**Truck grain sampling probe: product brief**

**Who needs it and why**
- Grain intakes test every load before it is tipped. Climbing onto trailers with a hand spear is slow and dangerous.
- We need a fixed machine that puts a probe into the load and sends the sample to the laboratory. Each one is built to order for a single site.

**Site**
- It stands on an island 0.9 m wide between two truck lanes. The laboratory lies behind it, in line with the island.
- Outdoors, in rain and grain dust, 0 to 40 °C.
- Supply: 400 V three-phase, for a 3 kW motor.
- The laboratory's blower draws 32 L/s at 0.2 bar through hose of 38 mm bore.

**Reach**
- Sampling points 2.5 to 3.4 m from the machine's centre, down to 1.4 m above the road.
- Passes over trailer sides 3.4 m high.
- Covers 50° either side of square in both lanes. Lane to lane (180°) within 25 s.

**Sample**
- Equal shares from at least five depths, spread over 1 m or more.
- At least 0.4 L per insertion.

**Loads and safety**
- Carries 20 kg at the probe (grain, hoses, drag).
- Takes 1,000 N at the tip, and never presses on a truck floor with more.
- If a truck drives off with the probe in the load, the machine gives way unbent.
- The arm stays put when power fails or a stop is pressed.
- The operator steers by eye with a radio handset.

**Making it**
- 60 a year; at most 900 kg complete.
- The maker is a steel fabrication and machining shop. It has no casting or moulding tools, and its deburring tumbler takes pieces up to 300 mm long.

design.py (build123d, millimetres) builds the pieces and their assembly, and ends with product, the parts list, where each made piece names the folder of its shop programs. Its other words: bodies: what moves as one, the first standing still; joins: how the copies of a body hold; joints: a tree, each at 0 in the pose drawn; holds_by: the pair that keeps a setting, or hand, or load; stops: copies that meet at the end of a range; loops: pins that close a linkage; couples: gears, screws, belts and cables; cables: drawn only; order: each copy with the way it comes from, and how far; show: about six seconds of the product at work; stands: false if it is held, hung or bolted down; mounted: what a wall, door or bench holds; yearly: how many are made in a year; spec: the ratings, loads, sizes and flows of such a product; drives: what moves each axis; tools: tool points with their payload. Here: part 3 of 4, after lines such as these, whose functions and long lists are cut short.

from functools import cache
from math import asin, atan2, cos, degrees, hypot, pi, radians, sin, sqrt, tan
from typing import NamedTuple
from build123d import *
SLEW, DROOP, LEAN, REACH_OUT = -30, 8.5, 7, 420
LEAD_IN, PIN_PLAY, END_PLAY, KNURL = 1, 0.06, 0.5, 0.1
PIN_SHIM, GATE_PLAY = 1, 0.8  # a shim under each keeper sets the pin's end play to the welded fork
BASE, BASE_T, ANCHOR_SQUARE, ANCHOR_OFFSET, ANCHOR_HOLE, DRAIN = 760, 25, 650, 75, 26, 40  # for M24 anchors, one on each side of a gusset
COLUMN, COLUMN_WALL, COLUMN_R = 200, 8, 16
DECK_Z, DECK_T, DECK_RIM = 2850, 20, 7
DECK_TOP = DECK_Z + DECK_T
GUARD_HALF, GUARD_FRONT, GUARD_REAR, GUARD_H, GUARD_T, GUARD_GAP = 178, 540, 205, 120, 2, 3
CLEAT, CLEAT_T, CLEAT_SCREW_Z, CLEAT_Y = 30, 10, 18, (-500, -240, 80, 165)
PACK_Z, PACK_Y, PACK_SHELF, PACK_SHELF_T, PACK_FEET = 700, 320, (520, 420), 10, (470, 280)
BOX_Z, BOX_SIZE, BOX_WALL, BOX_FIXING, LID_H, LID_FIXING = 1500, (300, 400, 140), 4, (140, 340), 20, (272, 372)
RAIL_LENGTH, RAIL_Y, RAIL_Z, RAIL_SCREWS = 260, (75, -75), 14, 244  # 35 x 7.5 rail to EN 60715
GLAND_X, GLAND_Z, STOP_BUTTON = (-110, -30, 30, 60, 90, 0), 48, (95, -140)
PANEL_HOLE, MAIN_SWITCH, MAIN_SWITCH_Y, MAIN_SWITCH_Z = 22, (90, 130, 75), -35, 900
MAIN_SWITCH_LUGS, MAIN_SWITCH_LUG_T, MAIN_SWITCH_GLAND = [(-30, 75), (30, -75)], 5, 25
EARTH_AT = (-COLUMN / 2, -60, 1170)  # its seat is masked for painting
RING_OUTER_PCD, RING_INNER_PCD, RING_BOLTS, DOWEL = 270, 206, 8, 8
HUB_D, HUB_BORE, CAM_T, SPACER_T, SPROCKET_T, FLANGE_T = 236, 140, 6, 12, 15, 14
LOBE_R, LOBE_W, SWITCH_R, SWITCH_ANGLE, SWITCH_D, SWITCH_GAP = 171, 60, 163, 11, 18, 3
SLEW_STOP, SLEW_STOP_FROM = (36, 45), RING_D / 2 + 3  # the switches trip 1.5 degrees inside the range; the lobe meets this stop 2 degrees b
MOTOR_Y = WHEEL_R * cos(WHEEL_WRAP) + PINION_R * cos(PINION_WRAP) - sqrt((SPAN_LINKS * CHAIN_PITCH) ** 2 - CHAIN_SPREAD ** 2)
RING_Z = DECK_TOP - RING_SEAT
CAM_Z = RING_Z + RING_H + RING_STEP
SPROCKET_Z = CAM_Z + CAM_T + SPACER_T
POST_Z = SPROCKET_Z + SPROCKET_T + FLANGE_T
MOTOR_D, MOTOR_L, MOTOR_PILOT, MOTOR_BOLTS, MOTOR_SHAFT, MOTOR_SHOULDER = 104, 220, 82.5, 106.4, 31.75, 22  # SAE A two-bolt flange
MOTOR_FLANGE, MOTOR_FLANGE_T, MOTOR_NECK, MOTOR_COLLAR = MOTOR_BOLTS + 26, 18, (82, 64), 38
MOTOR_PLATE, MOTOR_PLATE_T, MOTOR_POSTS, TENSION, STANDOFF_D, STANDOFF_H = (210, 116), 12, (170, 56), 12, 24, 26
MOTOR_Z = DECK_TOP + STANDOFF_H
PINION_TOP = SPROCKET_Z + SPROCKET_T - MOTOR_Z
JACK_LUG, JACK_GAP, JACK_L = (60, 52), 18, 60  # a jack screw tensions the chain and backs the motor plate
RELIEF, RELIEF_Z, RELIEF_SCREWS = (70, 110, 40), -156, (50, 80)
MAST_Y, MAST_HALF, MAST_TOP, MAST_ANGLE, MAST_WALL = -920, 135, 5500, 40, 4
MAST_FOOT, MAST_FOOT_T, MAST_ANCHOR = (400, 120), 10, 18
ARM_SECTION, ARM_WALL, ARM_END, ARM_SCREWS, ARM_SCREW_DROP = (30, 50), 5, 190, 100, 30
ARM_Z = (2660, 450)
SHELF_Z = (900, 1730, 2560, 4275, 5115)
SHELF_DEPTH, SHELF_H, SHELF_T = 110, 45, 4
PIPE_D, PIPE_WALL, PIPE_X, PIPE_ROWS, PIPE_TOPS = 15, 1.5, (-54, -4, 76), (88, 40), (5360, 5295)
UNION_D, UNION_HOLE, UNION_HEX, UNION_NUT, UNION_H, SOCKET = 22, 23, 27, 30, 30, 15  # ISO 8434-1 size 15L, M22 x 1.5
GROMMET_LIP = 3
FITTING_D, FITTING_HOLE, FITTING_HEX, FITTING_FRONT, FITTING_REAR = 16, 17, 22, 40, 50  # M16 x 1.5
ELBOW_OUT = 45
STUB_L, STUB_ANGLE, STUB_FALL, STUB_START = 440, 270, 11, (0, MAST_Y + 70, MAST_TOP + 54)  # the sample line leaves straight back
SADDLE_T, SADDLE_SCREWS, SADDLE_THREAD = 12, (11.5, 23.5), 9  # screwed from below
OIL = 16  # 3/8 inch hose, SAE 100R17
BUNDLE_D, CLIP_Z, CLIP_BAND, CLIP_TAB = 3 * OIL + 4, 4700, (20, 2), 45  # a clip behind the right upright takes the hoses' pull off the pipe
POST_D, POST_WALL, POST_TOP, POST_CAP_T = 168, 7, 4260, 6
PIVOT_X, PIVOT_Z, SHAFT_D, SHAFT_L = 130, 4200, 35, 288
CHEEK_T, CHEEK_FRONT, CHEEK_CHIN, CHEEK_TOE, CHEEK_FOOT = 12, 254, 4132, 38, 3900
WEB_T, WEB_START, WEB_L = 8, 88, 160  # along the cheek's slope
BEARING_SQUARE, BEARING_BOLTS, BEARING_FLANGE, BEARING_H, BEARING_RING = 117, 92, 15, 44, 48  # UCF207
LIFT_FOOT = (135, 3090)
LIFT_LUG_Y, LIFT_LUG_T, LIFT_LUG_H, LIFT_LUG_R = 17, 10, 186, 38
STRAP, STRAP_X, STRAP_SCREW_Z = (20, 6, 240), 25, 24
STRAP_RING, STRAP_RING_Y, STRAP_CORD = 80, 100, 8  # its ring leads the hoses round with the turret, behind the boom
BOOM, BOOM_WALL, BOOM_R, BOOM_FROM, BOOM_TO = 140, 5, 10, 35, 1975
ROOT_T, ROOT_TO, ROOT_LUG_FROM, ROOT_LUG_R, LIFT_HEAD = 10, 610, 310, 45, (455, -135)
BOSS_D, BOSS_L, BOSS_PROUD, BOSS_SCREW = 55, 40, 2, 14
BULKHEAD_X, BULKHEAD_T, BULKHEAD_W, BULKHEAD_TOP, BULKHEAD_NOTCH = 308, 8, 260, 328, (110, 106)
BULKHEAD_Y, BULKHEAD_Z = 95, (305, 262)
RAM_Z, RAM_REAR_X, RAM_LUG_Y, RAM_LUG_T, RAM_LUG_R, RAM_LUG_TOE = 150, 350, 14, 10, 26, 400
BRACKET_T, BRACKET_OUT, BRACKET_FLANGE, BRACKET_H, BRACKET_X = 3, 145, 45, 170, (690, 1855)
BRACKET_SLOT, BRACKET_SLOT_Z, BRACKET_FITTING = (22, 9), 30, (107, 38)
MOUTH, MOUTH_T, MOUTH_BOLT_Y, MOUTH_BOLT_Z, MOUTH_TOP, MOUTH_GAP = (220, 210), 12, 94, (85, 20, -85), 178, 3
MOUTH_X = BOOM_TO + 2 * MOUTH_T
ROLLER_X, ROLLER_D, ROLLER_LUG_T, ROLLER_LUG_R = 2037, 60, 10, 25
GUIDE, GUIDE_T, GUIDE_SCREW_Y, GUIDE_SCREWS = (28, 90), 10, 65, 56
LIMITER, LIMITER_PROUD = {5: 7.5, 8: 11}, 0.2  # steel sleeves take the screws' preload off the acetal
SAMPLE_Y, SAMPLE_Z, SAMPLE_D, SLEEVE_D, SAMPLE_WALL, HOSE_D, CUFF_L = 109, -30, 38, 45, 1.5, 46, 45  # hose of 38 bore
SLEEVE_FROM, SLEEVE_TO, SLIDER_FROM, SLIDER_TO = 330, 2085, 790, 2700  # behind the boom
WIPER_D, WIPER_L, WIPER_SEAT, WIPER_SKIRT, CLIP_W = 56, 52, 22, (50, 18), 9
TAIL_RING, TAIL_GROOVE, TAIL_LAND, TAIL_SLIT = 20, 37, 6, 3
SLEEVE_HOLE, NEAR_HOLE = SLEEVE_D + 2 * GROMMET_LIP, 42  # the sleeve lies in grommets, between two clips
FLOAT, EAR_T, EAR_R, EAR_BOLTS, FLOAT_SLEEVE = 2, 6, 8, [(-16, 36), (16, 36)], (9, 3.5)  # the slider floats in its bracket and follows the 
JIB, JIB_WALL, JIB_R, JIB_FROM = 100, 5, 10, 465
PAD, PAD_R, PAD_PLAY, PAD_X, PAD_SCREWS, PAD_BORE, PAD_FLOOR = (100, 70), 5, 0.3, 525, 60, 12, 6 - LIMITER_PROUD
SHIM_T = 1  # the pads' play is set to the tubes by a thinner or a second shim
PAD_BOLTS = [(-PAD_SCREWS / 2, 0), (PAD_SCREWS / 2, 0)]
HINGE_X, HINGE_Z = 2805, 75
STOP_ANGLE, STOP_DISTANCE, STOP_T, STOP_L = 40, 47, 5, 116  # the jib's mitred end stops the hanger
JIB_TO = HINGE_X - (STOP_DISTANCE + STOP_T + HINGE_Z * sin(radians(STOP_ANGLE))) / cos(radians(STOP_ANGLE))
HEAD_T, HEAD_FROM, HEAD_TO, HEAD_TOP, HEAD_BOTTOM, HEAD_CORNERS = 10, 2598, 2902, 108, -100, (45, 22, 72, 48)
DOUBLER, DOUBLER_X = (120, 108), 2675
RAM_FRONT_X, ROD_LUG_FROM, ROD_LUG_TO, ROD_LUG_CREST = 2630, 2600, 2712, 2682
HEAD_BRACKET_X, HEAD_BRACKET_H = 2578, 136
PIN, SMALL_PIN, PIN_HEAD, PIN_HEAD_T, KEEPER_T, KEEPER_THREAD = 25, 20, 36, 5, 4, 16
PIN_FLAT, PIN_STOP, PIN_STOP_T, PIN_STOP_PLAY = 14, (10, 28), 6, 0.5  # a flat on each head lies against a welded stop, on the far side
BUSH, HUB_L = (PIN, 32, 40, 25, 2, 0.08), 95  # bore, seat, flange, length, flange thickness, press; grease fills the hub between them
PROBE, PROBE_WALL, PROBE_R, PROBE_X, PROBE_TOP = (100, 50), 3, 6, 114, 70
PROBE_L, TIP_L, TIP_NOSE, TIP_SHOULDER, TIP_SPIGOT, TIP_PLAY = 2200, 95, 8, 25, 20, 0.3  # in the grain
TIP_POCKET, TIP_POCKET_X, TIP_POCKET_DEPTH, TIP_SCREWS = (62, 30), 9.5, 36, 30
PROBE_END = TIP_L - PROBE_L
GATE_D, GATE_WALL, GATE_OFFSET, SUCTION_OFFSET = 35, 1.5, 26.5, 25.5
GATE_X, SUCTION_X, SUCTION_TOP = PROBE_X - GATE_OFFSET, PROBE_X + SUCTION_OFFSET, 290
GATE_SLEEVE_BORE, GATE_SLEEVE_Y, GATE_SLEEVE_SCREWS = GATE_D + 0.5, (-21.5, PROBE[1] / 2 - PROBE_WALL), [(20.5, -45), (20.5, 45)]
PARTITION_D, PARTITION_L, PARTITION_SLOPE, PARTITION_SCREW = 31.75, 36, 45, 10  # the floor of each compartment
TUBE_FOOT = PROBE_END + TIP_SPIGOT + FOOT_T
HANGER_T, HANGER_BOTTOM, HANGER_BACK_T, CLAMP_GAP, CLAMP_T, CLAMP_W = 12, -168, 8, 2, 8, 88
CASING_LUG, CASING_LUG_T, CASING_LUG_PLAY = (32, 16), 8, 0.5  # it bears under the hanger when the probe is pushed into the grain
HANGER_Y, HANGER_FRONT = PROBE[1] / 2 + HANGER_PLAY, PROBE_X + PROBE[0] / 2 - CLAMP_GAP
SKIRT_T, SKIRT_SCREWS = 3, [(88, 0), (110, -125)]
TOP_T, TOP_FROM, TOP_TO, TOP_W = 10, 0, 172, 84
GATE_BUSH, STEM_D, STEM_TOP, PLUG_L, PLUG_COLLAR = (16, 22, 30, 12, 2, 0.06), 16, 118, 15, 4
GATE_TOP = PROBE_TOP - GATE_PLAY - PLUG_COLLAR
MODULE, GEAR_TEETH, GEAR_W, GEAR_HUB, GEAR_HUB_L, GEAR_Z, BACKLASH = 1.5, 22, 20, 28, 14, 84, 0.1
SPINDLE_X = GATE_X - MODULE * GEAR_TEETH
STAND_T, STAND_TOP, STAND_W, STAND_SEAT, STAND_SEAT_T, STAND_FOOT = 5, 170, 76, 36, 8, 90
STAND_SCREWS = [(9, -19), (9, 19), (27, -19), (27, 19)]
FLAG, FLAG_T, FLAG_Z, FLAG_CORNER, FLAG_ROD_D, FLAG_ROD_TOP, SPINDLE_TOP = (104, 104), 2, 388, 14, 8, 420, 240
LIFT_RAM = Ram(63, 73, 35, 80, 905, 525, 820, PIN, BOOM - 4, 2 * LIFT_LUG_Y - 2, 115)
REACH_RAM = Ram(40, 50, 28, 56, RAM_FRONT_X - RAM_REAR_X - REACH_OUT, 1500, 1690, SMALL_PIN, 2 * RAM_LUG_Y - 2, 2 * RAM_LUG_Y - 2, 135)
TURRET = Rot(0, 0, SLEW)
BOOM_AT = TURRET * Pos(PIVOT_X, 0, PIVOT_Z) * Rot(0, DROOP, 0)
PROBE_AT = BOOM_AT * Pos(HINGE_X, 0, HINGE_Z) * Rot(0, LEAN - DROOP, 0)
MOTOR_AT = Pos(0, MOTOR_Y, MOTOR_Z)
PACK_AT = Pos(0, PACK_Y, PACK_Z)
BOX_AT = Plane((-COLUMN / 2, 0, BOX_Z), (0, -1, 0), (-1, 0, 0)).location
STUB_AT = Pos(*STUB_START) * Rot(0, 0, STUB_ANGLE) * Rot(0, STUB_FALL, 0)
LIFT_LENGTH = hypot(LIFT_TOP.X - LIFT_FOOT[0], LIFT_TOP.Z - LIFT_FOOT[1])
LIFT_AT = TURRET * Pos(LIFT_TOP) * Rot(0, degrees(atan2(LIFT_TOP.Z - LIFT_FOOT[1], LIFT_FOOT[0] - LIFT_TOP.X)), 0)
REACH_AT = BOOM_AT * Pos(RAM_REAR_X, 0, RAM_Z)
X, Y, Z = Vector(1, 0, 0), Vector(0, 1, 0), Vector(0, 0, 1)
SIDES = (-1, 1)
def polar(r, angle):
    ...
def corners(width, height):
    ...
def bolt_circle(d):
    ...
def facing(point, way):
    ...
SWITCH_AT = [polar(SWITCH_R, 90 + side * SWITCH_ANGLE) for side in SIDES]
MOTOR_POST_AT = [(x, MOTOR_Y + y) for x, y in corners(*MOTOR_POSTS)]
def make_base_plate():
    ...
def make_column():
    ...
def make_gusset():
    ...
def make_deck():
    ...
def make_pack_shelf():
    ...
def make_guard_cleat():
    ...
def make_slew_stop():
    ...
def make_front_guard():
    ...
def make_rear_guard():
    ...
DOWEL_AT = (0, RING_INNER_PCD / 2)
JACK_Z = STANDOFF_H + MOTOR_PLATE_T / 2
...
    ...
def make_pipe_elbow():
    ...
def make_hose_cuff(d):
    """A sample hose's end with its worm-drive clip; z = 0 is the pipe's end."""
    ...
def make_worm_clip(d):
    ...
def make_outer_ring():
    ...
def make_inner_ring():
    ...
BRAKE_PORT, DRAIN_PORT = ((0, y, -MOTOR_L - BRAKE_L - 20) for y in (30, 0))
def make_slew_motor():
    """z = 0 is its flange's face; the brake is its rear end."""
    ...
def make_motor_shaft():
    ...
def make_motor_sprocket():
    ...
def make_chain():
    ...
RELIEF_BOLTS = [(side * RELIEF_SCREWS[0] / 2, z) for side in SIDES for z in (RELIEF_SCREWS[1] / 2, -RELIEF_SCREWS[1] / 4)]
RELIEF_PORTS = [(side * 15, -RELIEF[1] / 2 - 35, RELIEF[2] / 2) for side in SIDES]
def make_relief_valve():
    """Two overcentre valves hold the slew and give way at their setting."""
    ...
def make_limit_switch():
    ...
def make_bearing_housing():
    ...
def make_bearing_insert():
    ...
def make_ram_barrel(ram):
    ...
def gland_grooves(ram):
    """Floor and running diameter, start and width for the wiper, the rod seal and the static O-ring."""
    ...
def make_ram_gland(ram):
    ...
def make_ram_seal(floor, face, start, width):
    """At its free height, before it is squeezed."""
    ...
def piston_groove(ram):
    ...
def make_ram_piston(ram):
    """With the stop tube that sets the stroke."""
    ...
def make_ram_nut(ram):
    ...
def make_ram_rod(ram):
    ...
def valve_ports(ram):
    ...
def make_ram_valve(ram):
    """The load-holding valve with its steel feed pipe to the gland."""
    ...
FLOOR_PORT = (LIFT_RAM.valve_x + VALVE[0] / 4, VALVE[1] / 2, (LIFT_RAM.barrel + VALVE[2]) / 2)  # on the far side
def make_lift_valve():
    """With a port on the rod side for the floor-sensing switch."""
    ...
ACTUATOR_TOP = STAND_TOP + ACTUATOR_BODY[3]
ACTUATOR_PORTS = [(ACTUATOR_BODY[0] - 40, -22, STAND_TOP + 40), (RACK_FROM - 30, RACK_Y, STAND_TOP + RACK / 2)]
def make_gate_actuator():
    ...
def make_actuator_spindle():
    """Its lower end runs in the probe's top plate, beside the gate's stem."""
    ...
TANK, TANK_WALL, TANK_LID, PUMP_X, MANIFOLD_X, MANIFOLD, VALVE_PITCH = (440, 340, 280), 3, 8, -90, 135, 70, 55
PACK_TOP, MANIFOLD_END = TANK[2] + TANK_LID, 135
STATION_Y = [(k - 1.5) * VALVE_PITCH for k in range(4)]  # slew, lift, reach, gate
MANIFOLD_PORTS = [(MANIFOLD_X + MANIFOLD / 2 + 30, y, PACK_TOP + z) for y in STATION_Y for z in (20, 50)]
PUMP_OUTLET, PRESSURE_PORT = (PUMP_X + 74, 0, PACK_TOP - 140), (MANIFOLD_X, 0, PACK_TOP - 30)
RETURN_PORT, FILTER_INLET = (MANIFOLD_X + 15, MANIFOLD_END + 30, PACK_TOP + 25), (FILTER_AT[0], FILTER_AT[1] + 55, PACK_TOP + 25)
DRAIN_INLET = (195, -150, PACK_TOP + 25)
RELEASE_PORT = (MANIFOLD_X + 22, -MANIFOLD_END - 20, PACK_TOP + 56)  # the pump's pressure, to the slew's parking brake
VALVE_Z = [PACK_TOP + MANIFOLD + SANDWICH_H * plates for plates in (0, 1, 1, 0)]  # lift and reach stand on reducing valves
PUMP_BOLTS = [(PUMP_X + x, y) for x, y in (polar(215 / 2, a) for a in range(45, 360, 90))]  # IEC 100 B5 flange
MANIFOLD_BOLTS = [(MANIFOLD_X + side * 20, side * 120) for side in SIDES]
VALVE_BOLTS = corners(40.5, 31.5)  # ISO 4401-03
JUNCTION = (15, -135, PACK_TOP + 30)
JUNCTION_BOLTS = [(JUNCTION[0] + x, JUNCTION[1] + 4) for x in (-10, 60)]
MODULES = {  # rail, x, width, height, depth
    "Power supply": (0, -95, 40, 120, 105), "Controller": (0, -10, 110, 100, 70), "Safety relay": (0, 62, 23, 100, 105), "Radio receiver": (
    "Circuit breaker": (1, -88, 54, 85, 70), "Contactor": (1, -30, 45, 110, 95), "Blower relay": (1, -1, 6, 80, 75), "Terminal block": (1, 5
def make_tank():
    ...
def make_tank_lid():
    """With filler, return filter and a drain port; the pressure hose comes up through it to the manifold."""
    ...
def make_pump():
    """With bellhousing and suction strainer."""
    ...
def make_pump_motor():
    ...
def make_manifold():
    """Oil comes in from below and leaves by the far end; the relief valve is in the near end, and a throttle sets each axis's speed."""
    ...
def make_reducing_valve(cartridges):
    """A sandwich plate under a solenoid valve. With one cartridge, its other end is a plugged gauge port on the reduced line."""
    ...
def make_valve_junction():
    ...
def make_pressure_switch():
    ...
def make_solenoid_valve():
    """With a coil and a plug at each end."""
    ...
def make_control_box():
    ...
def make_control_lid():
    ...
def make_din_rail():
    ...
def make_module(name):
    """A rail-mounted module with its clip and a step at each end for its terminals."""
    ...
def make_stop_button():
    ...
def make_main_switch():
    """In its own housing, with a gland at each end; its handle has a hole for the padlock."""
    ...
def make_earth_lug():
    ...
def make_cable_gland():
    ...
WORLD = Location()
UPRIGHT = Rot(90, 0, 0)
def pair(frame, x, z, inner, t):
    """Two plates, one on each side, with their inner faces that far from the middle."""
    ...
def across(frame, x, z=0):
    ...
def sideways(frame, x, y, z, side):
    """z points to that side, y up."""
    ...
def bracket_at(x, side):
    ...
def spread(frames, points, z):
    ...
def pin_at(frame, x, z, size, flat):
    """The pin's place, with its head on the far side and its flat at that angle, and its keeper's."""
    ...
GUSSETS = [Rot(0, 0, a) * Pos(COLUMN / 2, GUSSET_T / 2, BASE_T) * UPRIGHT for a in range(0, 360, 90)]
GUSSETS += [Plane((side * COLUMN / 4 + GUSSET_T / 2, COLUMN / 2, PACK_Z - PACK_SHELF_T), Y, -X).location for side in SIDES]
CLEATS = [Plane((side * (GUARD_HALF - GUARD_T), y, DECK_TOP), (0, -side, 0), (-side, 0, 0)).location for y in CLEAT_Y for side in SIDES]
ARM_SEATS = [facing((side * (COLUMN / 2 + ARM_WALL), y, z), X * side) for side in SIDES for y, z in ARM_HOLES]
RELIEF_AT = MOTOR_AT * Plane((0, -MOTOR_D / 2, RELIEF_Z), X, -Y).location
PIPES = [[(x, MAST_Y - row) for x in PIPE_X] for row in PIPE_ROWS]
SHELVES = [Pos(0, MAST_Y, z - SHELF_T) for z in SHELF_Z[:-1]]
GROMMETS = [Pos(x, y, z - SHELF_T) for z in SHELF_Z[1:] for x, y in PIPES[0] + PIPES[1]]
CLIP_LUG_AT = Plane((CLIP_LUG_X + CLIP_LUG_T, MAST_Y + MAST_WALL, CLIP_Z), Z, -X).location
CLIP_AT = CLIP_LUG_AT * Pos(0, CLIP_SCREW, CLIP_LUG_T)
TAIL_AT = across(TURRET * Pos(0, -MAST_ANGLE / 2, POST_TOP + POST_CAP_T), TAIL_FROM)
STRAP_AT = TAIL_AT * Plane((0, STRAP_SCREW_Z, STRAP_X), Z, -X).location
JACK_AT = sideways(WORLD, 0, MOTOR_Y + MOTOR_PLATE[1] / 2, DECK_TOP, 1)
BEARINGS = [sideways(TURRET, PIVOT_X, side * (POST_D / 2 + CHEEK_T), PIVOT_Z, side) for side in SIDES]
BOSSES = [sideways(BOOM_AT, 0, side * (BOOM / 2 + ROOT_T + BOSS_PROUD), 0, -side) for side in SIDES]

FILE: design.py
PINS = [pin_at(BOOM_AT, *LIFT_HEAD, LIFT_HEAD_PIN, 90), pin_at(TURRET, *LIFT_FOOT, LIFT_FOOT_PIN, 180),
        *[pin_at(BOOM_AT, x, RAM_Z, REACH_PIN, -90) for x in (RAM_REAR_X, RAM_FRONT_X)],
        *[pin_at(BOOM_AT, ROLLER_X, z, HINGE_PIN, 180) for z in ROLLER_Z], pin_at(BOOM_AT, HINGE_X, HINGE_Z, HINGE_PIN, -90)]
SHIMS = [keeper * Pos(0, 0, -PIN_SHIM - END_PLAY) for _, keeper in PINS]
KEEPERS = [keeper for _, keeper in PINS] + [MOTOR_AT * Pos(0, 0, PINION_TOP)]
HUBS = [BOOM_AT * Pos(ROLLER_X, 0, z) * UPRIGHT for z in ROLLER_Z] + [PROBE_AT * UPRIGHT]
PADS = [BOOM_AT * Pos(PAD_X, 0, 0) * Rot(a, 0, 0) * Pos(0, 0, JIB / 2 + SHIM_T) for a in range(0, 360, 90)]
FITTINGS = [(across(BOOM_AT, BULKHEAD_X + BULKHEAD_T) * Pos(y, z, 0), BULKHEAD_T) for y, z in BULKHEAD_HOLES]
FITTINGS += [(across(BOOM_AT, x) * Pos(side * BRACKET_FITTING[0], BRACKET_FITTING[1], 0), BRACKET_T) for side in SIDES for x in BRACKET_X]
SAMPLE_AT = BOOM_AT * Pos(0, SAMPLE_Y, SAMPLE_Z)
EAR_AT = across(SAMPLE_AT, HEAD_BRACKET_X)
EAR_SEATS = [EAR_AT * facing((y, z, 0), -Z) for y, z in EAR_BOLTS]
CUFFS = [STUB_AT * Rot(0, -90, 0), across(SAMPLE_AT, SLIDER_TO) * Rot(0, 0, 180), PROBE_AT * Pos(SUCTION_X, 0, SUCTION_TOP) * Rot(0, 0, 90)]
SLEEVE_CUFF = SAMPLE_AT * Pos(SLEEVE_FROM, 0, 0) * Rot(0, -90, 0) * Rot(0, 0, -90)
WIPER_AT = across(SAMPLE_AT, SLEEVE_TO - WIPER_SEAT)
SLEEVE_CLIPS = [across(SAMPLE_AT, BRACKET_X[1] + x) for x in (-BRACKET_T - GROMMET_LIP - CLIP_W, GROMMET_LIP)]
GATE_SLEEVES = [PROBE_AT * Pos(GATE_X, 0, z) for z in INLET_Z]
PARTITIONS = [PROBE_AT * Pos(GATE_X, 0, z) for z in PARTITION_Z]
GEARS = [PROBE_AT * Pos(GATE_X, 0, GEAR_Z), PROBE_AT * Pos(SPINDLE_X, 0, GEAR_Z) * Rot(0, 0, 180 / GEAR_TEETH)]
SPINDLE_AT = PROBE_AT * Pos(SPINDLE_X, 0, 0) * Rot(0, 0, 180 / GEAR_TEETH)
SKIRT_FACES = [(sideways(PROBE_AT, x, side * (HANGER_Y + HANGER_T + SKIRT_T), z, side)) for side in SIDES for x, z in SKIRT_SCREWS]
RAILS = [BOX_AT * Pos(0, y, RAIL_Z) for y in RAIL_Y]
STATIONS = [PACK_AT * Pos(MANIFOLD_X, y, PACK_TOP + MANIFOLD) for y in STATION_Y]
VALVES = [PACK_AT * Pos(MANIFOLD_X, y, z) for y, z in zip(STATION_Y, VALVE_Z)]
MAIN_SWITCH_AT = Plane((-COLUMN / 2, MAIN_SWITCH_Y, MAIN_SWITCH_Z), -Y, -X).location
EARTH_LUG = Plane(EARTH_AT, -Y, -X).location
PRESSURE_AT = LIFT_AT * facing(FLOOR_PORT, Y)
LIFT_OUT = LIFT_AT * Pos(LIFT_LENGTH - LIFT_RAM.closed, 0, 0)
REACH_OUT_AT = REACH_AT * Pos(REACH_OUT, 0, 0)


def module_at(name):
    return RAILS[MODULES[name][0]] * Pos(MODULES[name][1], 0, 0)


def copies(part, places):
    return [place * part for place in places]


if __name__ == "__main__":
    assembly = Compound(children=[
        make_base_plate(),  # Base plate-1
        Pos(0, 0, BASE_T) * make_column(),  # Column-1
        *copies(make_gusset(), GUSSETS),  # Gusset
        Pos(0, 0, DECK_Z) * make_deck(),  # Deck-1
        PACK_AT * Pos(0, 0, -PACK_SHELF_T) * make_pack_shelf(),  # Pack shelf-1
        *copies(make_guard_cleat(), CLEATS),  # Guard cleat
        Pos(0, SLEW_STOP_FROM + SLEW_STOP[1] / 2, DECK_TOP) * make_slew_stop(),  # Slew stop-1
        Pos(0, 0, DECK_TOP + GUARD_H) * Rot(180, 0, 0) * make_front_guard(),  # Front guard-1
        Pos(0, 0, DECK_TOP + GUARD_H) * Rot(0, 180, 0) * make_rear_guard(),  # Rear guard-1
        *copies(make_hex_bolt(6, 12), [cleat * facing((0, CLEAT_SCREW_Z, -GUARD_T), -Z) for cleat in CLEATS]),  # Guard screw
        Pos(0, 0, RING_Z) * make_outer_ring(),  # Outer ring-1
        TURRET * Pos(0, 0, RING_Z) * make_inner_ring(),  # Inner ring-1
        *copies(make_cap_screw(12, 40), [facing((x, y, DECK_Z), -Z) for x, y in bolt_circle(RING_OUTER_PCD)]),  # Ring screw
        TURRET * Pos(*DOWEL_AT, CAM_Z - 12) * make_dowel(),  # Dowel-1
        TURRET * Pos(0, 0, CAM_Z) * make_cam_disc(),  # Cam disc-1
        TURRET * Pos(0, 0, CAM_Z + CAM_T) * make_sprocket_spacer(),  # Sprocket spacer-1
        TURRET * Pos(0, 0, SPROCKET_Z) * make_slew_sprocket(),  # Slew sprocket-1
        *copies(make_cap_screw(12, 70), spread([TURRET], bolt_circle(RING_INNER_PCD), POST_Z)),  # Post screw
        *copies(make_limit_switch(), spread([WORLD], SWITCH_AT, CAM_Z - SWITCH_GAP)),  # Limit switch
        *copies(make_nut(SWITCH_D, 24, 4), spread([WORLD], SWITCH_AT, DECK_Z - 4)),  # Switch nut
        *copies(make_motor_standoff(), spread([WORLD], MOTOR_POST_AT, DECK_TOP)),  # Motor standoff
        MOTOR_AT * make_motor_plate(),  # Motor plate-1
        *copies(make_washer(13, 24, 2.5), spread([WORLD], MOTOR_POST_AT, MOTOR_Z + MOTOR_PLATE_T)),  # Plate washer
        *copies(make_hex_bolt(12, 60), spread([WORLD], MOTOR_POST_AT, MOTOR_Z + MOTOR_PLATE_T + 2.5)),  # Plate screw
        JACK_AT * Pos(0, 0, JACK_GAP) * make_jack_lug(),  # Jack lug-1
        JACK_AT * Pos(0, JACK_Z, JACK_L) * make_hex_bolt(12, JACK_L),  # Jack screw-1
        JACK_AT * Pos(0, JACK_Z, JACK_GAP + DECK_T) * make_nut(12, 18, 6),  # Jack nut-1
        MOTOR_AT * make_slew_motor(),  # Slew motor-1
        MOTOR_AT * make_motor_shaft(),  # Motor shaft-1
        *copies(make_cap_screw(12, 30), [MOTOR_AT * facing((side * MOTOR_BOLTS / 2, 0, -MOTOR_FLANGE_T), -Z) for side in SIDES]),  # Motor screw
        MOTOR_AT * make_motor_sprocket(),  # Motor sprocket-1
        Pos(0, 0, SPROCKET_Z + SPROCKET_T / 2) * make_chain(),  # Chain-1
        RELIEF_AT * make_relief_valve(),  # Relief valve-1
        *copies(make_cap_screw(8, 50), spread([RELIEF_AT], RELIEF_BOLTS, RELIEF[2])),  # Relief screw

        Pos(0, MAST_Y + MAST_ANGLE / 2, 0) * make_mast_foot(),  # Mast foot-1
        *copies(make_mast_upright(), [Pos(side * MAST_HALF, MAST_Y, MAST_FOOT_T) * Rot(0, 0, 45 + 45 * side) for side in SIDES]),  # Mast upright
        Plane((-MAST_HALF, MAST_Y, MAST_TOP), -Y, X).location * make_mast_head_bar(),  # Mast head bar-1
        *copies(make_right_mast_arm(), [Plane((COLUMN / 2, ARM_END - ARM_L, z), X, Y).location for z in ARM_Z]),  # Right mast arm
        *copies(make_left_mast_arm(), [Plane((-COLUMN / 2, ARM_END, z), -X, -Y).location for z in ARM_Z]),  # Left mast arm
        *copies(make_washer(8.4, 16, 1.6), ARM_SEATS),  # Arm washer
        *copies(make_hex_bolt(8, 16), spread(ARM_SEATS, [(0, 0)], 1.6)),  # Arm screw
        *copies(make_mast_shelf(), SHELVES),  # Mast shelf
        Pos(0, MAST_Y, SHELF_Z[-1]) * Rot(0, 180, 0) * make_top_shelf(),  # Top shelf-1
        *copies(make_grommet(PIPE_D, UNION_HOLE, SHELF_T), GROMMETS),  # Pipe grommet
        CLIP_LUG_AT * make_clip_lug(),  # Clip lug-1
        CLIP_AT * make_bundle_clip(),  # Bundle clip-1
        CLIP_AT * Pos(0, 0, CLIP_BAND[1]) * make_hex_bolt(6, 12),  # Clip screw-1

        Plane((STUB_START[0] + SADDLE_T / 2, MAST_Y, MAST_TOP), -Y, -X).location * make_stub_saddle(),  # Stub saddle-1
        *copies(make_cap_screw(6, 12), [facing((STUB_START[0], MAST_Y - y, MAST_TOP - ARM_WALL), -Z) for y in SADDLE_SCREWS]),  # Saddle screw
        across(STUB_AT, 0) * make_sample_stub(),  # Sample stub-1
        *copies(make_pipe_union(), spread([WORLD], PIPES[0] + PIPES[1], SHELF_Z[0])),  # Pipe union
        *copies(make_nut(UNION_D, UNION_NUT, 8), spread([WORLD], PIPES[0] + PIPES[1], SHELF_Z[0] - SHELF_T - 8)),  # Union nut
        *copies(make_tall_pipe(), spread([WORLD], PIPES[0], PIPE_FOOT)),  # Tall pipe
        *copies(make_short_pipe(), spread([WORLD], PIPES[1], PIPE_FOOT)),  # Short pipe
        *copies(make_pipe_elbow(), [Pos(x, y, top) for row, top in zip(PIPES, PIPE_TOPS) for x, y in row]),  # Pipe elbow

        TURRET * Pos(0, 0, POST_Z - FLANGE_T) * make_post_flange(),  # Post flange-1
        TURRET * Pos(0, 0, POST_Z) * make_post(),  # Post-1
        TURRET * Pos(0, 0, POST_TOP) * make_post_cap(),  # Post cap-1
        *copies(make_cheek(), pair(TURRET, PIVOT_X, PIVOT_Z, POST_D / 2, CHEEK_T)),  # Cheek
        TURRET * Pos(CHEEK_TOE, 0, CHEEK_FOOT) * Rot(0, -CHEEK_SLOPE, 0) * Pos(WEB_START, 0, 0) * make_cheek_web(),  # Cheek web-1
        *copies(make_lift_lug(), pair(TURRET, *LIFT_FOOT, LIFT_LUG_Y, LIFT_LUG_T)),  # Lift lug
        TAIL_AT * make_tail_bar(),  # Tail bar-1
        STRAP_AT * make_hose_strap(),  # Hose strap-1
        STRAP_AT * Pos(0, 0, STRAP[1]) * make_washer(6.4, 18, 1.6),  # Strap washer-1
        STRAP_AT * Pos(0, 0, STRAP[1] + 1.6) * make_hex_bolt(6, 12),  # Strap screw-1
        *copies(make_bearing_housing(), BEARINGS),  # Bearing housing
        *copies(make_bearing_insert(), BEARINGS),  # Bearing insert
        *copies(make_washer(13, 24, 2.5), spread(BEARINGS, corners(BEARING_BOLTS, BEARING_BOLTS), BEARING_FLANGE)),  # Bearing washer
        *copies(make_hex_bolt(12, 30), spread(BEARINGS, corners(BEARING_BOLTS, BEARING_BOLTS), BEARING_FLANGE + 2.5)),  # Bearing screw
        *copies(make_set_screw(8, 8), [bearing * facing((0, SHAFT_D / 2 + 7.99, BEARING_H - 6), Y) for bearing in BEARINGS]),  # Collar screw
        sideways(BOOM_AT, 0, SHAFT_L / 2, 0, -1) * make_pivot_shaft(),  # Pivot shaft-1
        *copies(make_set_screw(8, 10), [boss * facing((0, SHAFT_D / 2 + 9.99, BOSS_L - BOSS_SCREW), Y) for boss in BOSSES]),  # Boss screw

        LIFT_AT * make_ram_barrel(LIFT_RAM),  # Lift barrel-1
        LIFT_AT * make_ram_gland(LIFT_RAM),  # Lift gland-1
        *copies(make_ram_seal(*gland_grooves(LIFT_RAM)[0]), [LIFT_AT]),  # Lift wiper
        *copies(make_ram_seal(*gland_grooves(LIFT_RAM)[1]), [LIFT_AT]),  # Lift rod seal
        *copies(make_ram_seal(*gland_grooves(LIFT_RAM)[2]), [LIFT_AT]),  # Lift gland seal
        LIFT_AT * make_lift_valve(),  # Lift valve-1
        PRESSURE_AT * make_pressure_switch(),  # Pressure switch-1
        LIFT_OUT * make_ram_rod(LIFT_RAM),  # Lift rod-1
        LIFT_OUT * make_ram_piston(LIFT_RAM),  # Lift piston-1
        LIFT_OUT * make_ram_seal(*piston_groove(LIFT_RAM)),  # Lift piston seal-1
        LIFT_OUT * make_ram_nut(LIFT_RAM),  # Lift piston nut-1
        REACH_AT * make_ram_barrel(REACH_RAM),  # Reach barrel-1
        REACH_AT * make_ram_gland(REACH_RAM),  # Reach gland-1
        *copies(make_ram_seal(*gland_grooves(REACH_RAM)[0]), [REACH_AT]),  # Reach wiper
        *copies(make_ram_seal(*gland_grooves(REACH_RAM)[1]), [REACH_AT]),  # Reach rod seal
        *copies(make_ram_seal(*gland_grooves(REACH_RAM)[2]), [REACH_AT]),  # Reach gland seal
        REACH_AT * make_ram_valve(REACH_RAM),  # Reach valve-1
        REACH_OUT_AT * make_ram_rod(REACH_RAM),  # Reach rod-1
        REACH_OUT_AT * make_ram_piston(REACH_RAM),  # Reach piston-1
        REACH_OUT_AT * make_ram_seal(*piston_groove(REACH_RAM)),  # Reach piston seal-1
        REACH_OUT_AT * make_ram_nut(REACH_RAM),  # Reach piston nut-1
        PINS[0][0] * make_lift_head_pin(),  # Lift head pin-1
        PINS[1][0] * make_lift_foot_pin(),  # Lift foot pin-1
        *copies(make_reach_pin(), [head for head, _ in PINS[2:4]]),  # Reach pin
        *copies(make_hinge_pin(), [head for head, _ in PINS[4:]]),  # Hinge pin
        *copies(make_washer(PIN, 35, PIN_SHIM), SHIMS[:2] + SHIMS[4:]),  # Pin shim
        *copies(make_washer(SMALL_PIN, 28, PIN_SHIM), SHIMS[2:4]),  # Small pin shim
        *copies(make_pin_stop(), [head * Pos(PIN_FLAT + PIN_STOP_PLAY, 0, -PIN_STOP_T) for head, _ in PINS]),  # Pin stop
        *copies(make_grease_nipple(), [head * facing((0, 0, -PIN_HEAD_T), -Z) for head, _ in PINS]),  # Grease nipple
        *copies(make_keeper(), KEEPERS),  # Keeper
        *copies(make_hex_bolt(8, 16), spread(KEEPERS, [(0, 0)], KEEPER_T)),  # Keeper screw
        *copies(make_pin_bush(), [at * facing((0, 0, side * HUB_L / 2), -Z * side) for at in HUBS for side in SIDES]),  # Pin bush

        BOOM_AT * Pos(BOOM_FROM, 0, 0) * make_outer_boom(),  # Outer boom-1
        *copies(make_root_plate(), pair(BOOM_AT, 0, 0, BOOM / 2, ROOT_T)),  # Root plate
        *copies(make_pivot_boss(), BOSSES),  # Pivot boss
        across(BOOM_AT, BULKHEAD_X) * make_bulkhead(),  # Bulkhead-1
        *copies(make_barrel_lug(), pair(BOOM_AT, RAM_REAR_X, RAM_Z, RAM_LUG_Y, RAM_LUG_T)),  # Barrel lug
        *copies(make_near_bracket(), [bracket_at(x, -1) for x in BRACKET_X]),  # Near bracket
        *copies(make_far_bracket(), [bracket_at(x, 1) for x in BRACKET_X]),  # Far bracket
        *copies(make_bulkhead_fitting(), [place for place, _ in FITTINGS]),  # Bulkhead fitting
        *copies(make_nut(FITTING_D, 24, 8), [place * Pos(0, 0, -t - 8) for place, t in FITTINGS]),  # Fitting nut
        across(BOOM_AT, BOOM_TO) * make_mouth_flange(),  # Mouth flange-1
        across(BOOM_AT, BOOM_TO + MOUTH_T) * make_roller_plate(),  # Roller plate-1
        *copies(make_hex_bolt(12, 25), spread([across(BOOM_AT, MOUTH_X)], MOUTH_BOLTS, 0)),  # Mouth screw
        *copies(make_roller_lug(), [at for z in ROLLER_Z for at in pair(BOOM_AT, ROLLER_X, z, JIB / 2, ROLLER_LUG_T)]),  # Roller lug
        *copies(make_roller(), HUBS[:2]),  # Roller
        *copies(make_side_guide(), [across(BOOM_AT, MOUTH_X) * Rot(0, 0, a) for a in (0, 180)]),  # Side guide
        *copies(make_limiter(8, GUIDE_T), spread([across(BOOM_AT, MOUTH_X)], GUIDE_BOLTS, 0)),  # Guide sleeve
        *copies(make_hex_bolt(8, 20), spread([across(BOOM_AT, MOUTH_X)], GUIDE_BOLTS, GUIDE_T + LIMITER_PROUD)),  # Guide screw
        across(SAMPLE_AT, SLEEVE_FROM) * make_sample_sleeve(),  # Sample sleeve-1
        *copies(make_grommet(SLEEVE_D, SLEEVE_HOLE, BRACKET_T), [across(SAMPLE_AT, x - BRACKET_T) for x in BRACKET_X]),  # Sleeve grommet
        *copies(make_worm_clip(SLEEVE_D), SLEEVE_CLIPS),  # Sleeve clip
        WIPER_AT * make_sample_wiper(),  # Sample wiper-1
        WIPER_AT * Pos(0, 0, WIPER_SEAT + 0.5) * make_slider_seal(),  # Slider seal-1
        WIPER_AT * Pos(0, 0, WIPER_SKIRT[1] - CLIP_W - 3) * make_worm_clip(WIPER_SKIRT[0]),  # Wiper clip-1
        SLEEVE_CUFF * make_hose_cuff(SLEEVE_D),  # Sleeve cuff-1
        *copies(make_hose_cuff(SAMPLE_D), CUFFS),  # Hose cuff

        BOOM_AT * Pos(JIB_FROM, 0, 0) * make_inner_boom(),  # Inner boom-1
        *copies(make_pad_shim(), spread(PADS, [(0, 0)], -SHIM_T)),  # Pad shim
        *copies(make_tail_pad(), PADS),  # Tail pad
        *copies(make_limiter(5, PAD_FLOOR), spread(PADS, PAD_BOLTS, 0)),  # Pad sleeve
        *copies(make_cap_screw(5, 12), spread(PADS, PAD_BOLTS, PAD_FLOOR + LIMITER_PROUD)),  # Pad screw
        BOOM_AT * Pos(JIB_TO, 0, 0) * Rot(0, 90 + STOP_ANGLE, 0) * make_stop_plate(),  # Stop plate-1
        *copies(make_head_plate(), pair(BOOM_AT, HINGE_X, HINGE_Z, JIB / 2, HEAD_T)),  # Head plate
        *copies(make_head_doubler(), pair(BOOM_AT, DOUBLER_X, 0, JIB / 2 + HEAD_T, HEAD_T)),  # Head doubler
        *copies(make_rod_lug(), pair(BOOM_AT, RAM_FRONT_X, RAM_Z, RAM_LUG_Y, RAM_LUG_T)),  # Rod lug
        bracket_at(HEAD_BRACKET_X, -1) * make_near_head_bracket(),  # Near head bracket-1
        bracket_at(HEAD_BRACKET_X, 1) * make_far_head_bracket(),  # Far head bracket-1
        across(SAMPLE_AT, SLIDER_FROM) * make_sample_slider(),  # Sample slider-1
        across(SAMPLE_AT, SLIDER_FROM + TAIL_LAND + END_PLAY / 2) * make_tail_ring(),  # Tail ring-1
        EAR_AT * make_slider_ear(),  # Slider ear-1
        *copies(make_washer(6.4, *FLOAT_SLEEVE), EAR_SEATS),  # Ear spacer
        *copies(make_washer(6.4, 18, 1.6), spread(EAR_SEATS, [(0, 0)], FLOAT_SLEEVE[1])),  # Ear washer
        *copies(make_hex_bolt(6, 12), spread(EAR_SEATS, [(0, 0)], FLOAT_SLEEVE[1] + 1.6)),  # Ear screw

        HUBS[2] * make_hinge_boss(),  # Hinge boss-1
        *copies(make_hanger_plate(), pair(PROBE_AT, 0, 0, HANGER_Y, HANGER_T)),  # Hanger plate
        across(PROBE_AT, PROBE_X - PROBE[0] / 2 - HANGER_BACK_T, (PROBE_TOP + HANGER_BOTTOM) / 2) * make_hanger_back(),  # Hanger back-1
        across(PROBE_AT, HANGER_FRONT + CLAMP_GAP) * make_clamp_plate(),  # Clamp plate-1
        *copies(make_hex_bolt(6, 20), spread([across(PROBE_AT, HANGER_FRONT + CLAMP_GAP)], CLAMP_BOLTS, CLAMP_T)),  # Clamp screw
        *copies(make_skirt(), pair(PROBE_AT, 0, 0, HANGER_Y + HANGER_T, SKIRT_T)),  # Skirt
        *copies(make_button_screw(5, 12), SKIRT_FACES),  # Skirt screw
        PROBE_AT * Pos(PROBE_X, 0, PROBE_END) * make_probe_casing(),  # Probe casing-1
        across(PROBE_AT, PROBE_X - PROBE[0] / 2 - CASING_LUG_T, HANGER_BOTTOM - CASING_LUG_PLAY) * make_casing_lug(),  # Casing lug-1
        PROBE_AT * Pos(0, 0, PROBE_TOP) * make_probe_top(),  # Probe top-1
        PROBE_AT * Pos(SUCTION_X, 0, TUBE_FOOT) * make_suction_pipe(),  # Suction pipe-1
        *copies(make_gate_sleeve(), GATE_SLEEVES),  # Gate sleeve
        *copies(make_button_screw(4, 12), [at * facing((x, PROBE[1] / 2, z), Y) for at in GATE_SLEEVES for x, z in GATE_SLEEVE_SCREWS]),  # Sleeve screw
        PROBE_AT * Pos(GATE_X, 0, TUBE_FOOT) * make_gate_tube(),  # Gate tube-1
        *copies(make_partition(), PARTITIONS),  # Partition
        *copies(make_button_screw(4, 10), [at * facing((GATE_D / 2, 0, PARTITION_SCREW), X) for at in PARTITIONS]),  # Partition screw
        PROBE_AT * Pos(GATE_X, 0, GATE_TOP) * make_gate_plug(),  # Gate plug-1
        *copies(make_gate_bush(), [PROBE_AT * facing((x, 0, PROBE_TOP + TOP_T), -Z) for x in (GATE_X, SPINDLE_X)]),  # Gate bush
        PROBE_AT * Pos(PROBE_X, 0, PROBE_END + TIP_SPIGOT) * make_probe_foot(),  # Probe foot-1
        PROBE_AT * Pos(PROBE_X, 0, PROBE_END) * make_probe_tip(),  # Probe tip-1
        *copies(make_button_screw(5, 10), [sideways(PROBE_AT, PROBE_X + x, y, PROBE_END + TIP_SPIGOT / 2, y / abs(y)) for x, y in corners(TIP_SCREWS, PROBE[1])]),  # Tip screw
        *copies(make_stand_cheek(), pair(PROBE_AT, 0, PROBE_TOP + TOP_T, STAND_W / 2 - STAND_T, STAND_T)),  # Stand cheek
        PROBE_AT * Pos(0, 0, STAND_TOP - STAND_SEAT_T) * make_stand_seat(),  # Stand seat-1
        PROBE_AT * make_gate_actuator(),  # Gate actuator-1
        SPINDLE_AT * make_actuator_spindle(),  # Actuator spindle-1
        *copies(make_cap_screw(6, 60), spread([PROBE_AT], STAND_SCREWS, ACTUATOR_TOP - 7)),  # Actuator screw
        *copies(make_gear_key(), GEARS),  # Gear key
        *copies(make_gate_gear(), GEARS),  # Gate gear
        *copies(make_set_screw(6, 6), [gear * facing((0, -STEM_D / 2 - 5.98, GEAR_SCREW_Z), -Y) for gear in GEARS]),  # Gear screw
        SPINDLE_AT * Pos(0, 0, SPINDLE_TOP) * make_flag_rod(),  # Flag rod-1
        SPINDLE_AT * Pos(0, 0, SPINDLE_TOP) * make_nut(8, 13, 4),  # Flag nut-1
        SPINDLE_AT * Pos(0, -FLAG_ROD_D / 2, FLAG_Z) * UPRIGHT * make_flag(),  # Flag-1

        PACK_AT * make_tank(),  # Tank-1
        PACK_AT * make_tank_lid(),  # Tank lid-1
        PACK_AT * make_pump(),  # Pump-1
        PACK_AT * make_pump_motor(),  # Pump motor-1
        PACK_AT * make_manifold(),  # Manifold-1
        PACK_AT * make_valve_junction(),  # Valve junction-1
        *copies(make_hex_bolt(12, 40), spread([PACK_AT], PUMP_BOLTS, PACK_TOP + 27)),  # Pump screw
        *copies(make_cap_screw(8, 80), spread([PACK_AT], MANIFOLD_BOLTS, PACK_TOP + MANIFOLD)),  # Manifold screw
        *copies(make_cap_screw(4, 40), spread([PACK_AT], JUNCTION_BOLTS, JUNCTION[2])),  # Junction screw
        STATIONS[1] * make_reducing_valve(1),  # Lift reducing valve-1
        STATIONS[2] * make_reducing_valve(2),  # Reach reducing valve-1
        *copies(make_cap_screw(5, 60), spread(VALVES[::3], VALVE_BOLTS, 52)),  # Valve screw
        *copies(make_cap_screw(5, 100), spread(VALVES[1:3], VALVE_BOLTS, 52)),  # Stack screw
        *copies(make_solenoid_valve(), VALVES),  # Solenoid valve
        *copies(make_hex_bolt(10, 16), spread([PACK_AT], corners(*PACK_FEET), TANK_WALL + 1)),  # Tank screw
        BOX_AT * make_control_box(),  # Control box-1
        *copies(make_washer(8.4, 19, 3), spread([BOX_AT], corners(*BOX_FIXING), BOX_WALL)),  # Box washer
        *copies(make_hex_bolt(8, 16), spread([BOX_AT], corners(*BOX_FIXING), BOX_WALL + 3)),  # Box screw
        EARTH_LUG * make_earth_lug(),  # Earth lug-1
        EARTH_LUG * Pos(0, 0, 1) * make_washer(8.4, 15, 0.8),  # Earth lock washer-1
        EARTH_LUG * Pos(0, 0, 1.8) * make_hex_bolt(8, 12),  # Earth screw-1
        *copies(make_din_rail(), RAILS),  # DIN rail
        *copies(make_cap_screw(4, 10), spread(RAILS, [(side * RAIL_SCREWS / 2, 0) for side in SIDES], 1)),  # Rail screw
        module_at("Power supply") * make_module("Power supply"),  # Power supply-1
        module_at("Controller") * make_module("Controller"),  # Controller-1
        module_at("Safety relay") * make_module("Safety relay"),  # Safety relay-1
        module_at("Radio receiver") * make_module("Radio receiver"),  # Radio receiver-1
        module_at("Circuit breaker") * make_module("Circuit breaker"),  # Circuit breaker-1
        module_at("Contactor") * make_module("Contactor"),  # Contactor-1
        module_at("Blower relay") * make_module("Blower relay"),  # Blower relay-1
        MAIN_SWITCH_AT * make_main_switch(),  # Main switch-1
        *copies(make_cap_screw(5, 12), spread([MAIN_SWITCH_AT], MAIN_SWITCH_LUGS, MAIN_SWITCH_LUG_T)),  # Switch screw
        module_at("Terminal block") * make_module("Terminal block"),  # Terminal block-1
        *copies(make_cable_gland(), [BOX_AT * facing((x, -BOX_SIZE[1] / 2, GLAND_Z), -Y) for x in GLAND_X]),  # Cable gland
        BOX_AT * Pos(0, 0, BOX_SIZE[2]) * make_control_lid(),  # Control lid-1
        *copies(make_cap_screw(6, 35), spread([BOX_AT], corners(*LID_FIXING), BOX_SIZE[2] + LID_H)),  # Lid screw
        BOX_AT * Pos(*STOP_BUTTON, BOX_SIZE[2] + LID_H) * make_stop_button(),  # Stop button-1
        BOX_AT * Pos(*STOP_BUTTON, BOX_SIZE[2] + LID_H - BOX_WALL - 6) * make_nut(22, 27, 6),  # Button nut-1
    ])


# ---------------------------------------------------------------- hoses and cables

def point(frame, *xyz):
    return [round(v, 2) for v in (frame * Pos(*xyz)).position]


def heading(frame, way):
    return [round(v, 5) for v in (frame * Pos(way)).position - frame.position]


def on(body, frame, xyz, way=None):
    return [body, point(frame, *xyz)] + ([heading(frame, Vector(way))] if way else [])


def line(d, finish, *through):
    return {"d": d, "finish": finish, "through": list(through)}


THIN, BLACK, AMBER, EARTH = 9, "black rubber", "#b89c62 plastic", "green and yellow plastic"
CLIP_EYE, STRAP_EYE = point(CLIP_AT, 0, CLIP_TAB, BUNDLE_D / 2 + CLIP_BAND[1]), point(STRAP_AT, 0, STRAP_RING_Y, STRAP[1] / 2)
# Behind the right upright the bundle hangs in a bight, which the slew takes up at both ends of its range
BUNDLE = [("frame", (80, -775, 4830)), ("frame", CLIP_EYE), ("frame", (60, -780, 4400)), ("frame", (-5, -640, 4170)), ("turret", (-125, -385, 4150)), ("turret", (-380, -60, 4320)),
          ("turret", (-375, 100, 4385)), ("turret", STRAP_EYE), ("turret", (-130, 85, 4360)), ("turret", (20, 0, 4346))]


def bundled(k):
    """Hose k of the six that hang together from the mast's clip, through the strap's ring, to the boom."""
    spine, out, side = [Vector(p) for _, p in BUNDLE], [], X
    for i, (body, _) in enumerate(BUNDLE):
        along = (spine[min(i + 1, len(spine) - 1)] - spine[max(i - 1, 0)]).normalized()
        side = (side - along * side.dot(along)).normalized()
        a, b = polar(OIL + 1, 60 * k)
        out.append(on(body, WORLD, spine[i] + side * a + along.cross(side) * b))
    return out

def oil_lines():
    lines = [line(OIL, BLACK, on("frame", PACK_AT, PUMP_OUTLET, X), on("frame", PACK_AT, PRESSURE_PORT, Z)),
             line(OIL, BLACK, on("frame", PACK_AT, RETURN_PORT, Y), on("frame", PACK_AT, ((RETURN_PORT[0] + FILTER_INLET[0]) / 2, FILTER_INLET[1] + 58, FILTER_INLET[2]), -X),
                  on("frame", PACK_AT, FILTER_INLET, -Y)),
             line(THIN, BLACK, on("frame", PACK_AT, RELEASE_PORT, -Y), on("frame", WORLD, (150, 40, 1150)), on("frame", WORLD, (130, -110, 1600)),
                  on("frame", WORLD, (30, MOTOR_Y + 70, 2300)), on("frame", MOTOR_AT, BRAKE_PORT, Z)),
             line(THIN, BLACK, on("frame", MOTOR_AT, DRAIN_PORT, -Z), on("frame", WORLD, (40, MOTOR_Y + 40, 2300)), on("frame", WORLD, (150, -130, 1600)), on("frame", PACK_AT, DRAIN_INLET, -Z))]
    for port, end in zip(MANIFOLD_PORTS[:2], RELIEF_PORTS):
        shift = end[0]
        lines.append(line(OIL, BLACK, on("frame", PACK_AT, port, X), on("frame", WORLD, (295 - shift, 170, 1130 + shift)), on("frame", WORLD, (190 + shift, -150, 1600)),
                          on("frame", WORLD, (shift, MOTOR_Y - MOTOR_D / 2 - RELIEF[2] / 2, 2400), Z), on("frame", RELIEF_AT, end, Y)))
    ends = [(BULKHEAD_X + BULKHEAD_T - FITTING_REAR, y, z) for y, z in BULKHEAD_HOLES]
    for k, (station, row) in enumerate((s, r) for s in range(3) for r in range(2)):
        (x, y), top = PIPES[row][station], PIPE_TOPS[row]
        port = MANIFOLD_PORTS[2 + k]
        lines.append(line(OIL, BLACK, on("frame", PACK_AT, port, X), on("frame", WORLD, (300 + 16 * k, PACK_Y + port[1] - 70, 900)), on("frame", WORLD, (230 + 16 * k, -150, 700 + 20 * row)),
                          on("frame", WORLD, (x, MAST_Y + 100, 680 + 36 * row), -Y), on("frame", WORLD, (x, y, SHELF_Z[0] - FITTING_REAR), Z)))
        arch = [on("frame", WORLD, (x, y + ELBOW_OUT, top), Y), on("frame", WORLD, (x * 1.6 + 20, -745 + 22 * station ** 2 - 20 * row, top - 60)),
                on("frame", WORLD, (x * 2.2 + 40 - 10 * row, -660 + 28 * station ** 2 - 24 * row, 5150))]
        if station == 1:
            side = SIDES[row]
            tail = [on("boom", BOOM_AT, (120, side * 12, 205)), on("boom", BOOM_AT, (312, side * 12, 290)), on("boom", BOOM_AT, (400 + 25 * row, side * 10, 305 + 14 * row)),
                    on("boom", REACH_AT, valve_ports(REACH_RAM)[row], -Z)]
        else:
            end = ends[(2 if station == 0 else 0) + row]
            tail = [on("boom", BOOM_AT, (90, end[1] * 0.4, 200 - 20 * row)), on("boom", BOOM_AT, end, X)]
        lines.append(line(OIL, BLACK, *arch, *bundled(k), *tail))
    lines.append(line(BUNDLE_D, "#2b2522 rubber", *[on(body, WORLD, p) for body, p in BUNDLE[1:]]))
    for row in range(2):
        start = (BULKHEAD_X + BULKHEAD_T + FITTING_FRONT, BULKHEAD_Y, BULKHEAD_Z[row])
        lines.append(line(OIL, BLACK, on("boom", BOOM_AT, start, X), on("boom", BOOM_AT, (560, 125, 250 - 22 * row)), on("boom", BOOM_AT, (790 - 14 * row, 146, 110 - 8 * row)),
                          on("boom", BOOM_AT, (860 - 16 * row, 140, -110)), on("boom", BOOM_AT, (800 - 10 * row, 90, -225 + 16 * row)), on("lift barrel", BOOM_AT, (650, 20, -280 + 45 * row)),
                          on("lift barrel", LIFT_AT, valve_ports(LIFT_RAM)[1 - row], -Z)))
    lines.append(line(2 * OIL + 6, "#6b5847 rubber", *[on("boom", BOOM_AT, p) for p in ((640, 135, 205), (783, 146, 106), (852, 140, -110), (795, 90, -217))]))
    return lines


def gate_lines():
    lines, (y, z) = [], BRACKET_FITTING
    loops = {-1: [(1945, -122, -40), (1976, -118, -200), (2016, -110, -617), (2091, -110, -815), (2235, -110, -930), (2366, -110, -913), (2506, -110, -776), (2553, -110, -554),
                  (2545, -100, -288), (2548, -95, -82), (2572, -92, 90), (2665, -60, 203)],
             1: [(1945, 135, -10), (1975, 140, -140), (1985, 125, -343), (1963, 110, -703), (2011, 110, -930), (2196, 110, -985), (2457, 110, -835), (2570, 115, -547),
                 (2585, 130, -300), (2598, 140, -100), (2625, 130, 90), (2665, 85, 220)]}
    for row, side in enumerate(SIDES):
        start = (BULKHEAD_X + BULKHEAD_T + FITTING_FRONT, -BULKHEAD_Y, BULKHEAD_Z[1 - row])
        over = [(450, -100, 215), (560, -107, 75)] if side < 0 else [(440, -70, 290), (540, 10, 250), (560, 90, 150), (575, 107, 65)]
        lines.append(line(THIN, BLACK, on("boom", BOOM_AT, start, X), *[on("boom", BOOM_AT, p) for p in over], on("boom", BOOM_AT, (BRACKET_X[0] - FITTING_REAR, side * y, z), X)))
        sag = [(830, -95, -25), (1058, -100, -125), (1350, -110, -115), (1560, -110, -40)] if side < 0 else [(1250, y, 15)]
        lines.append(line(THIN, BLACK, on("boom", BOOM_AT, (BRACKET_X[0] + FITTING_FRONT, side * y, z), X), *[on("boom", BOOM_AT, p) for p in sag],
                          on("boom", BOOM_AT, (BRACKET_X[1] - FITTING_REAR, side * y, z), X)))
        lines.append(line(THIN, BLACK, on("boom", BOOM_AT, (BRACKET_X[1] + FITTING_FRONT, side * y, z), X),
                          *[on("boom" if p[0] < 2200 else "jib", BOOM_AT, p) for p in loops[side]], on("probe", PROBE_AT, ACTUATOR_PORTS[row], X)))
    return lines


def sample_hoses():
    loop = [(178, 0, 415), (295, 10, 472), (415, 30, 432), (490, 50, 310), (463, 75, 158), (343, 95, 39), (147, SAMPLE_Y, -55)]
    fall = [(0, -680, 5535), (5, -520, 5400), (-25, -300, 5000), (-50, -130, 4800), (-55, 45, 4605), (-30, 165, 4410), (55, 180, 4275)]
    return [line(HOSE_D, "#a9a49c plastic", on("frame", STUB_AT, (0, 0, 0), -X), *[on("frame" if p[2] > 4900 else "turret", WORLD, p) for p in fall],
                 on("boom", BOOM_AT, (70, 175, -5)), on("boom", SAMPLE_AT, (SLEEVE_FROM, 0, 0), X)),
            line(HOSE_D, AMBER, on("probe", PROBE_AT, (SUCTION_X, 0, SUCTION_TOP), Z), *[on("probe", PROBE_AT, p) for p in loop], on("jib", SAMPLE_AT, (SLIDER_TO, 0, 0), -X))]


def floor_lead():
    """The pressure switch's lead goes with the lift's hoses and through the middle of the bundle. It is tied to the mast's upright, its upper arm and the column"""
    corner, arm = (MAST_HALF - 3 * MAST_WALL, MAST_Y + 3 * MAST_WALL), (COLUMN + ARM_SECTION[0]) / 2
    port = (JUNCTION[0] + 35, JUNCTION[1] - 22, JUNCTION[2] - 12)
    boom = [(660, 75, -245), (795, 80, -208), (852, 128, -110), (842, 139, -30), (783, 134, 106), (640, 122, 205), (450, 60, 250), (312, 38, 250), (120, 0, 180)]
    return line(4, BLACK, on("lift barrel", PRESSURE_AT, (0, 0, 55), Z), *[on("boom", BOOM_AT, p) for p in boom], *[on(body, WORLD, p) for body, p in BUNDLE[:0:-1]],
                on("frame", WORLD, (95, -850, CLIP_Z + 70)), *[on("frame", WORLD, (*corner, z), -Z) for z in (CLIP_Z, ARM_Z[0] + 90)],
                *[on("frame", WORLD, (arm, y, ARM_Z[0] + 5), Y) for y in (MAST_Y + 100, ARM_END - 10)], on("frame", WORLD, (arm - 20, ARM_END + 40, ARM_Z[0] - 60), -Z),
                *[on("frame", WORLD, (port[0], COLUMN / 2 + 5, z), -Z) for z in (2300, 1070)], on("frame", PACK_AT, port, Y))


def terminal(name, edge, x=0):
    rail, middle, _, height, _ = MODULES[name]
    return middle + x, RAIL_Y[rail] + edge * height / 2, RAIL_Z + 22
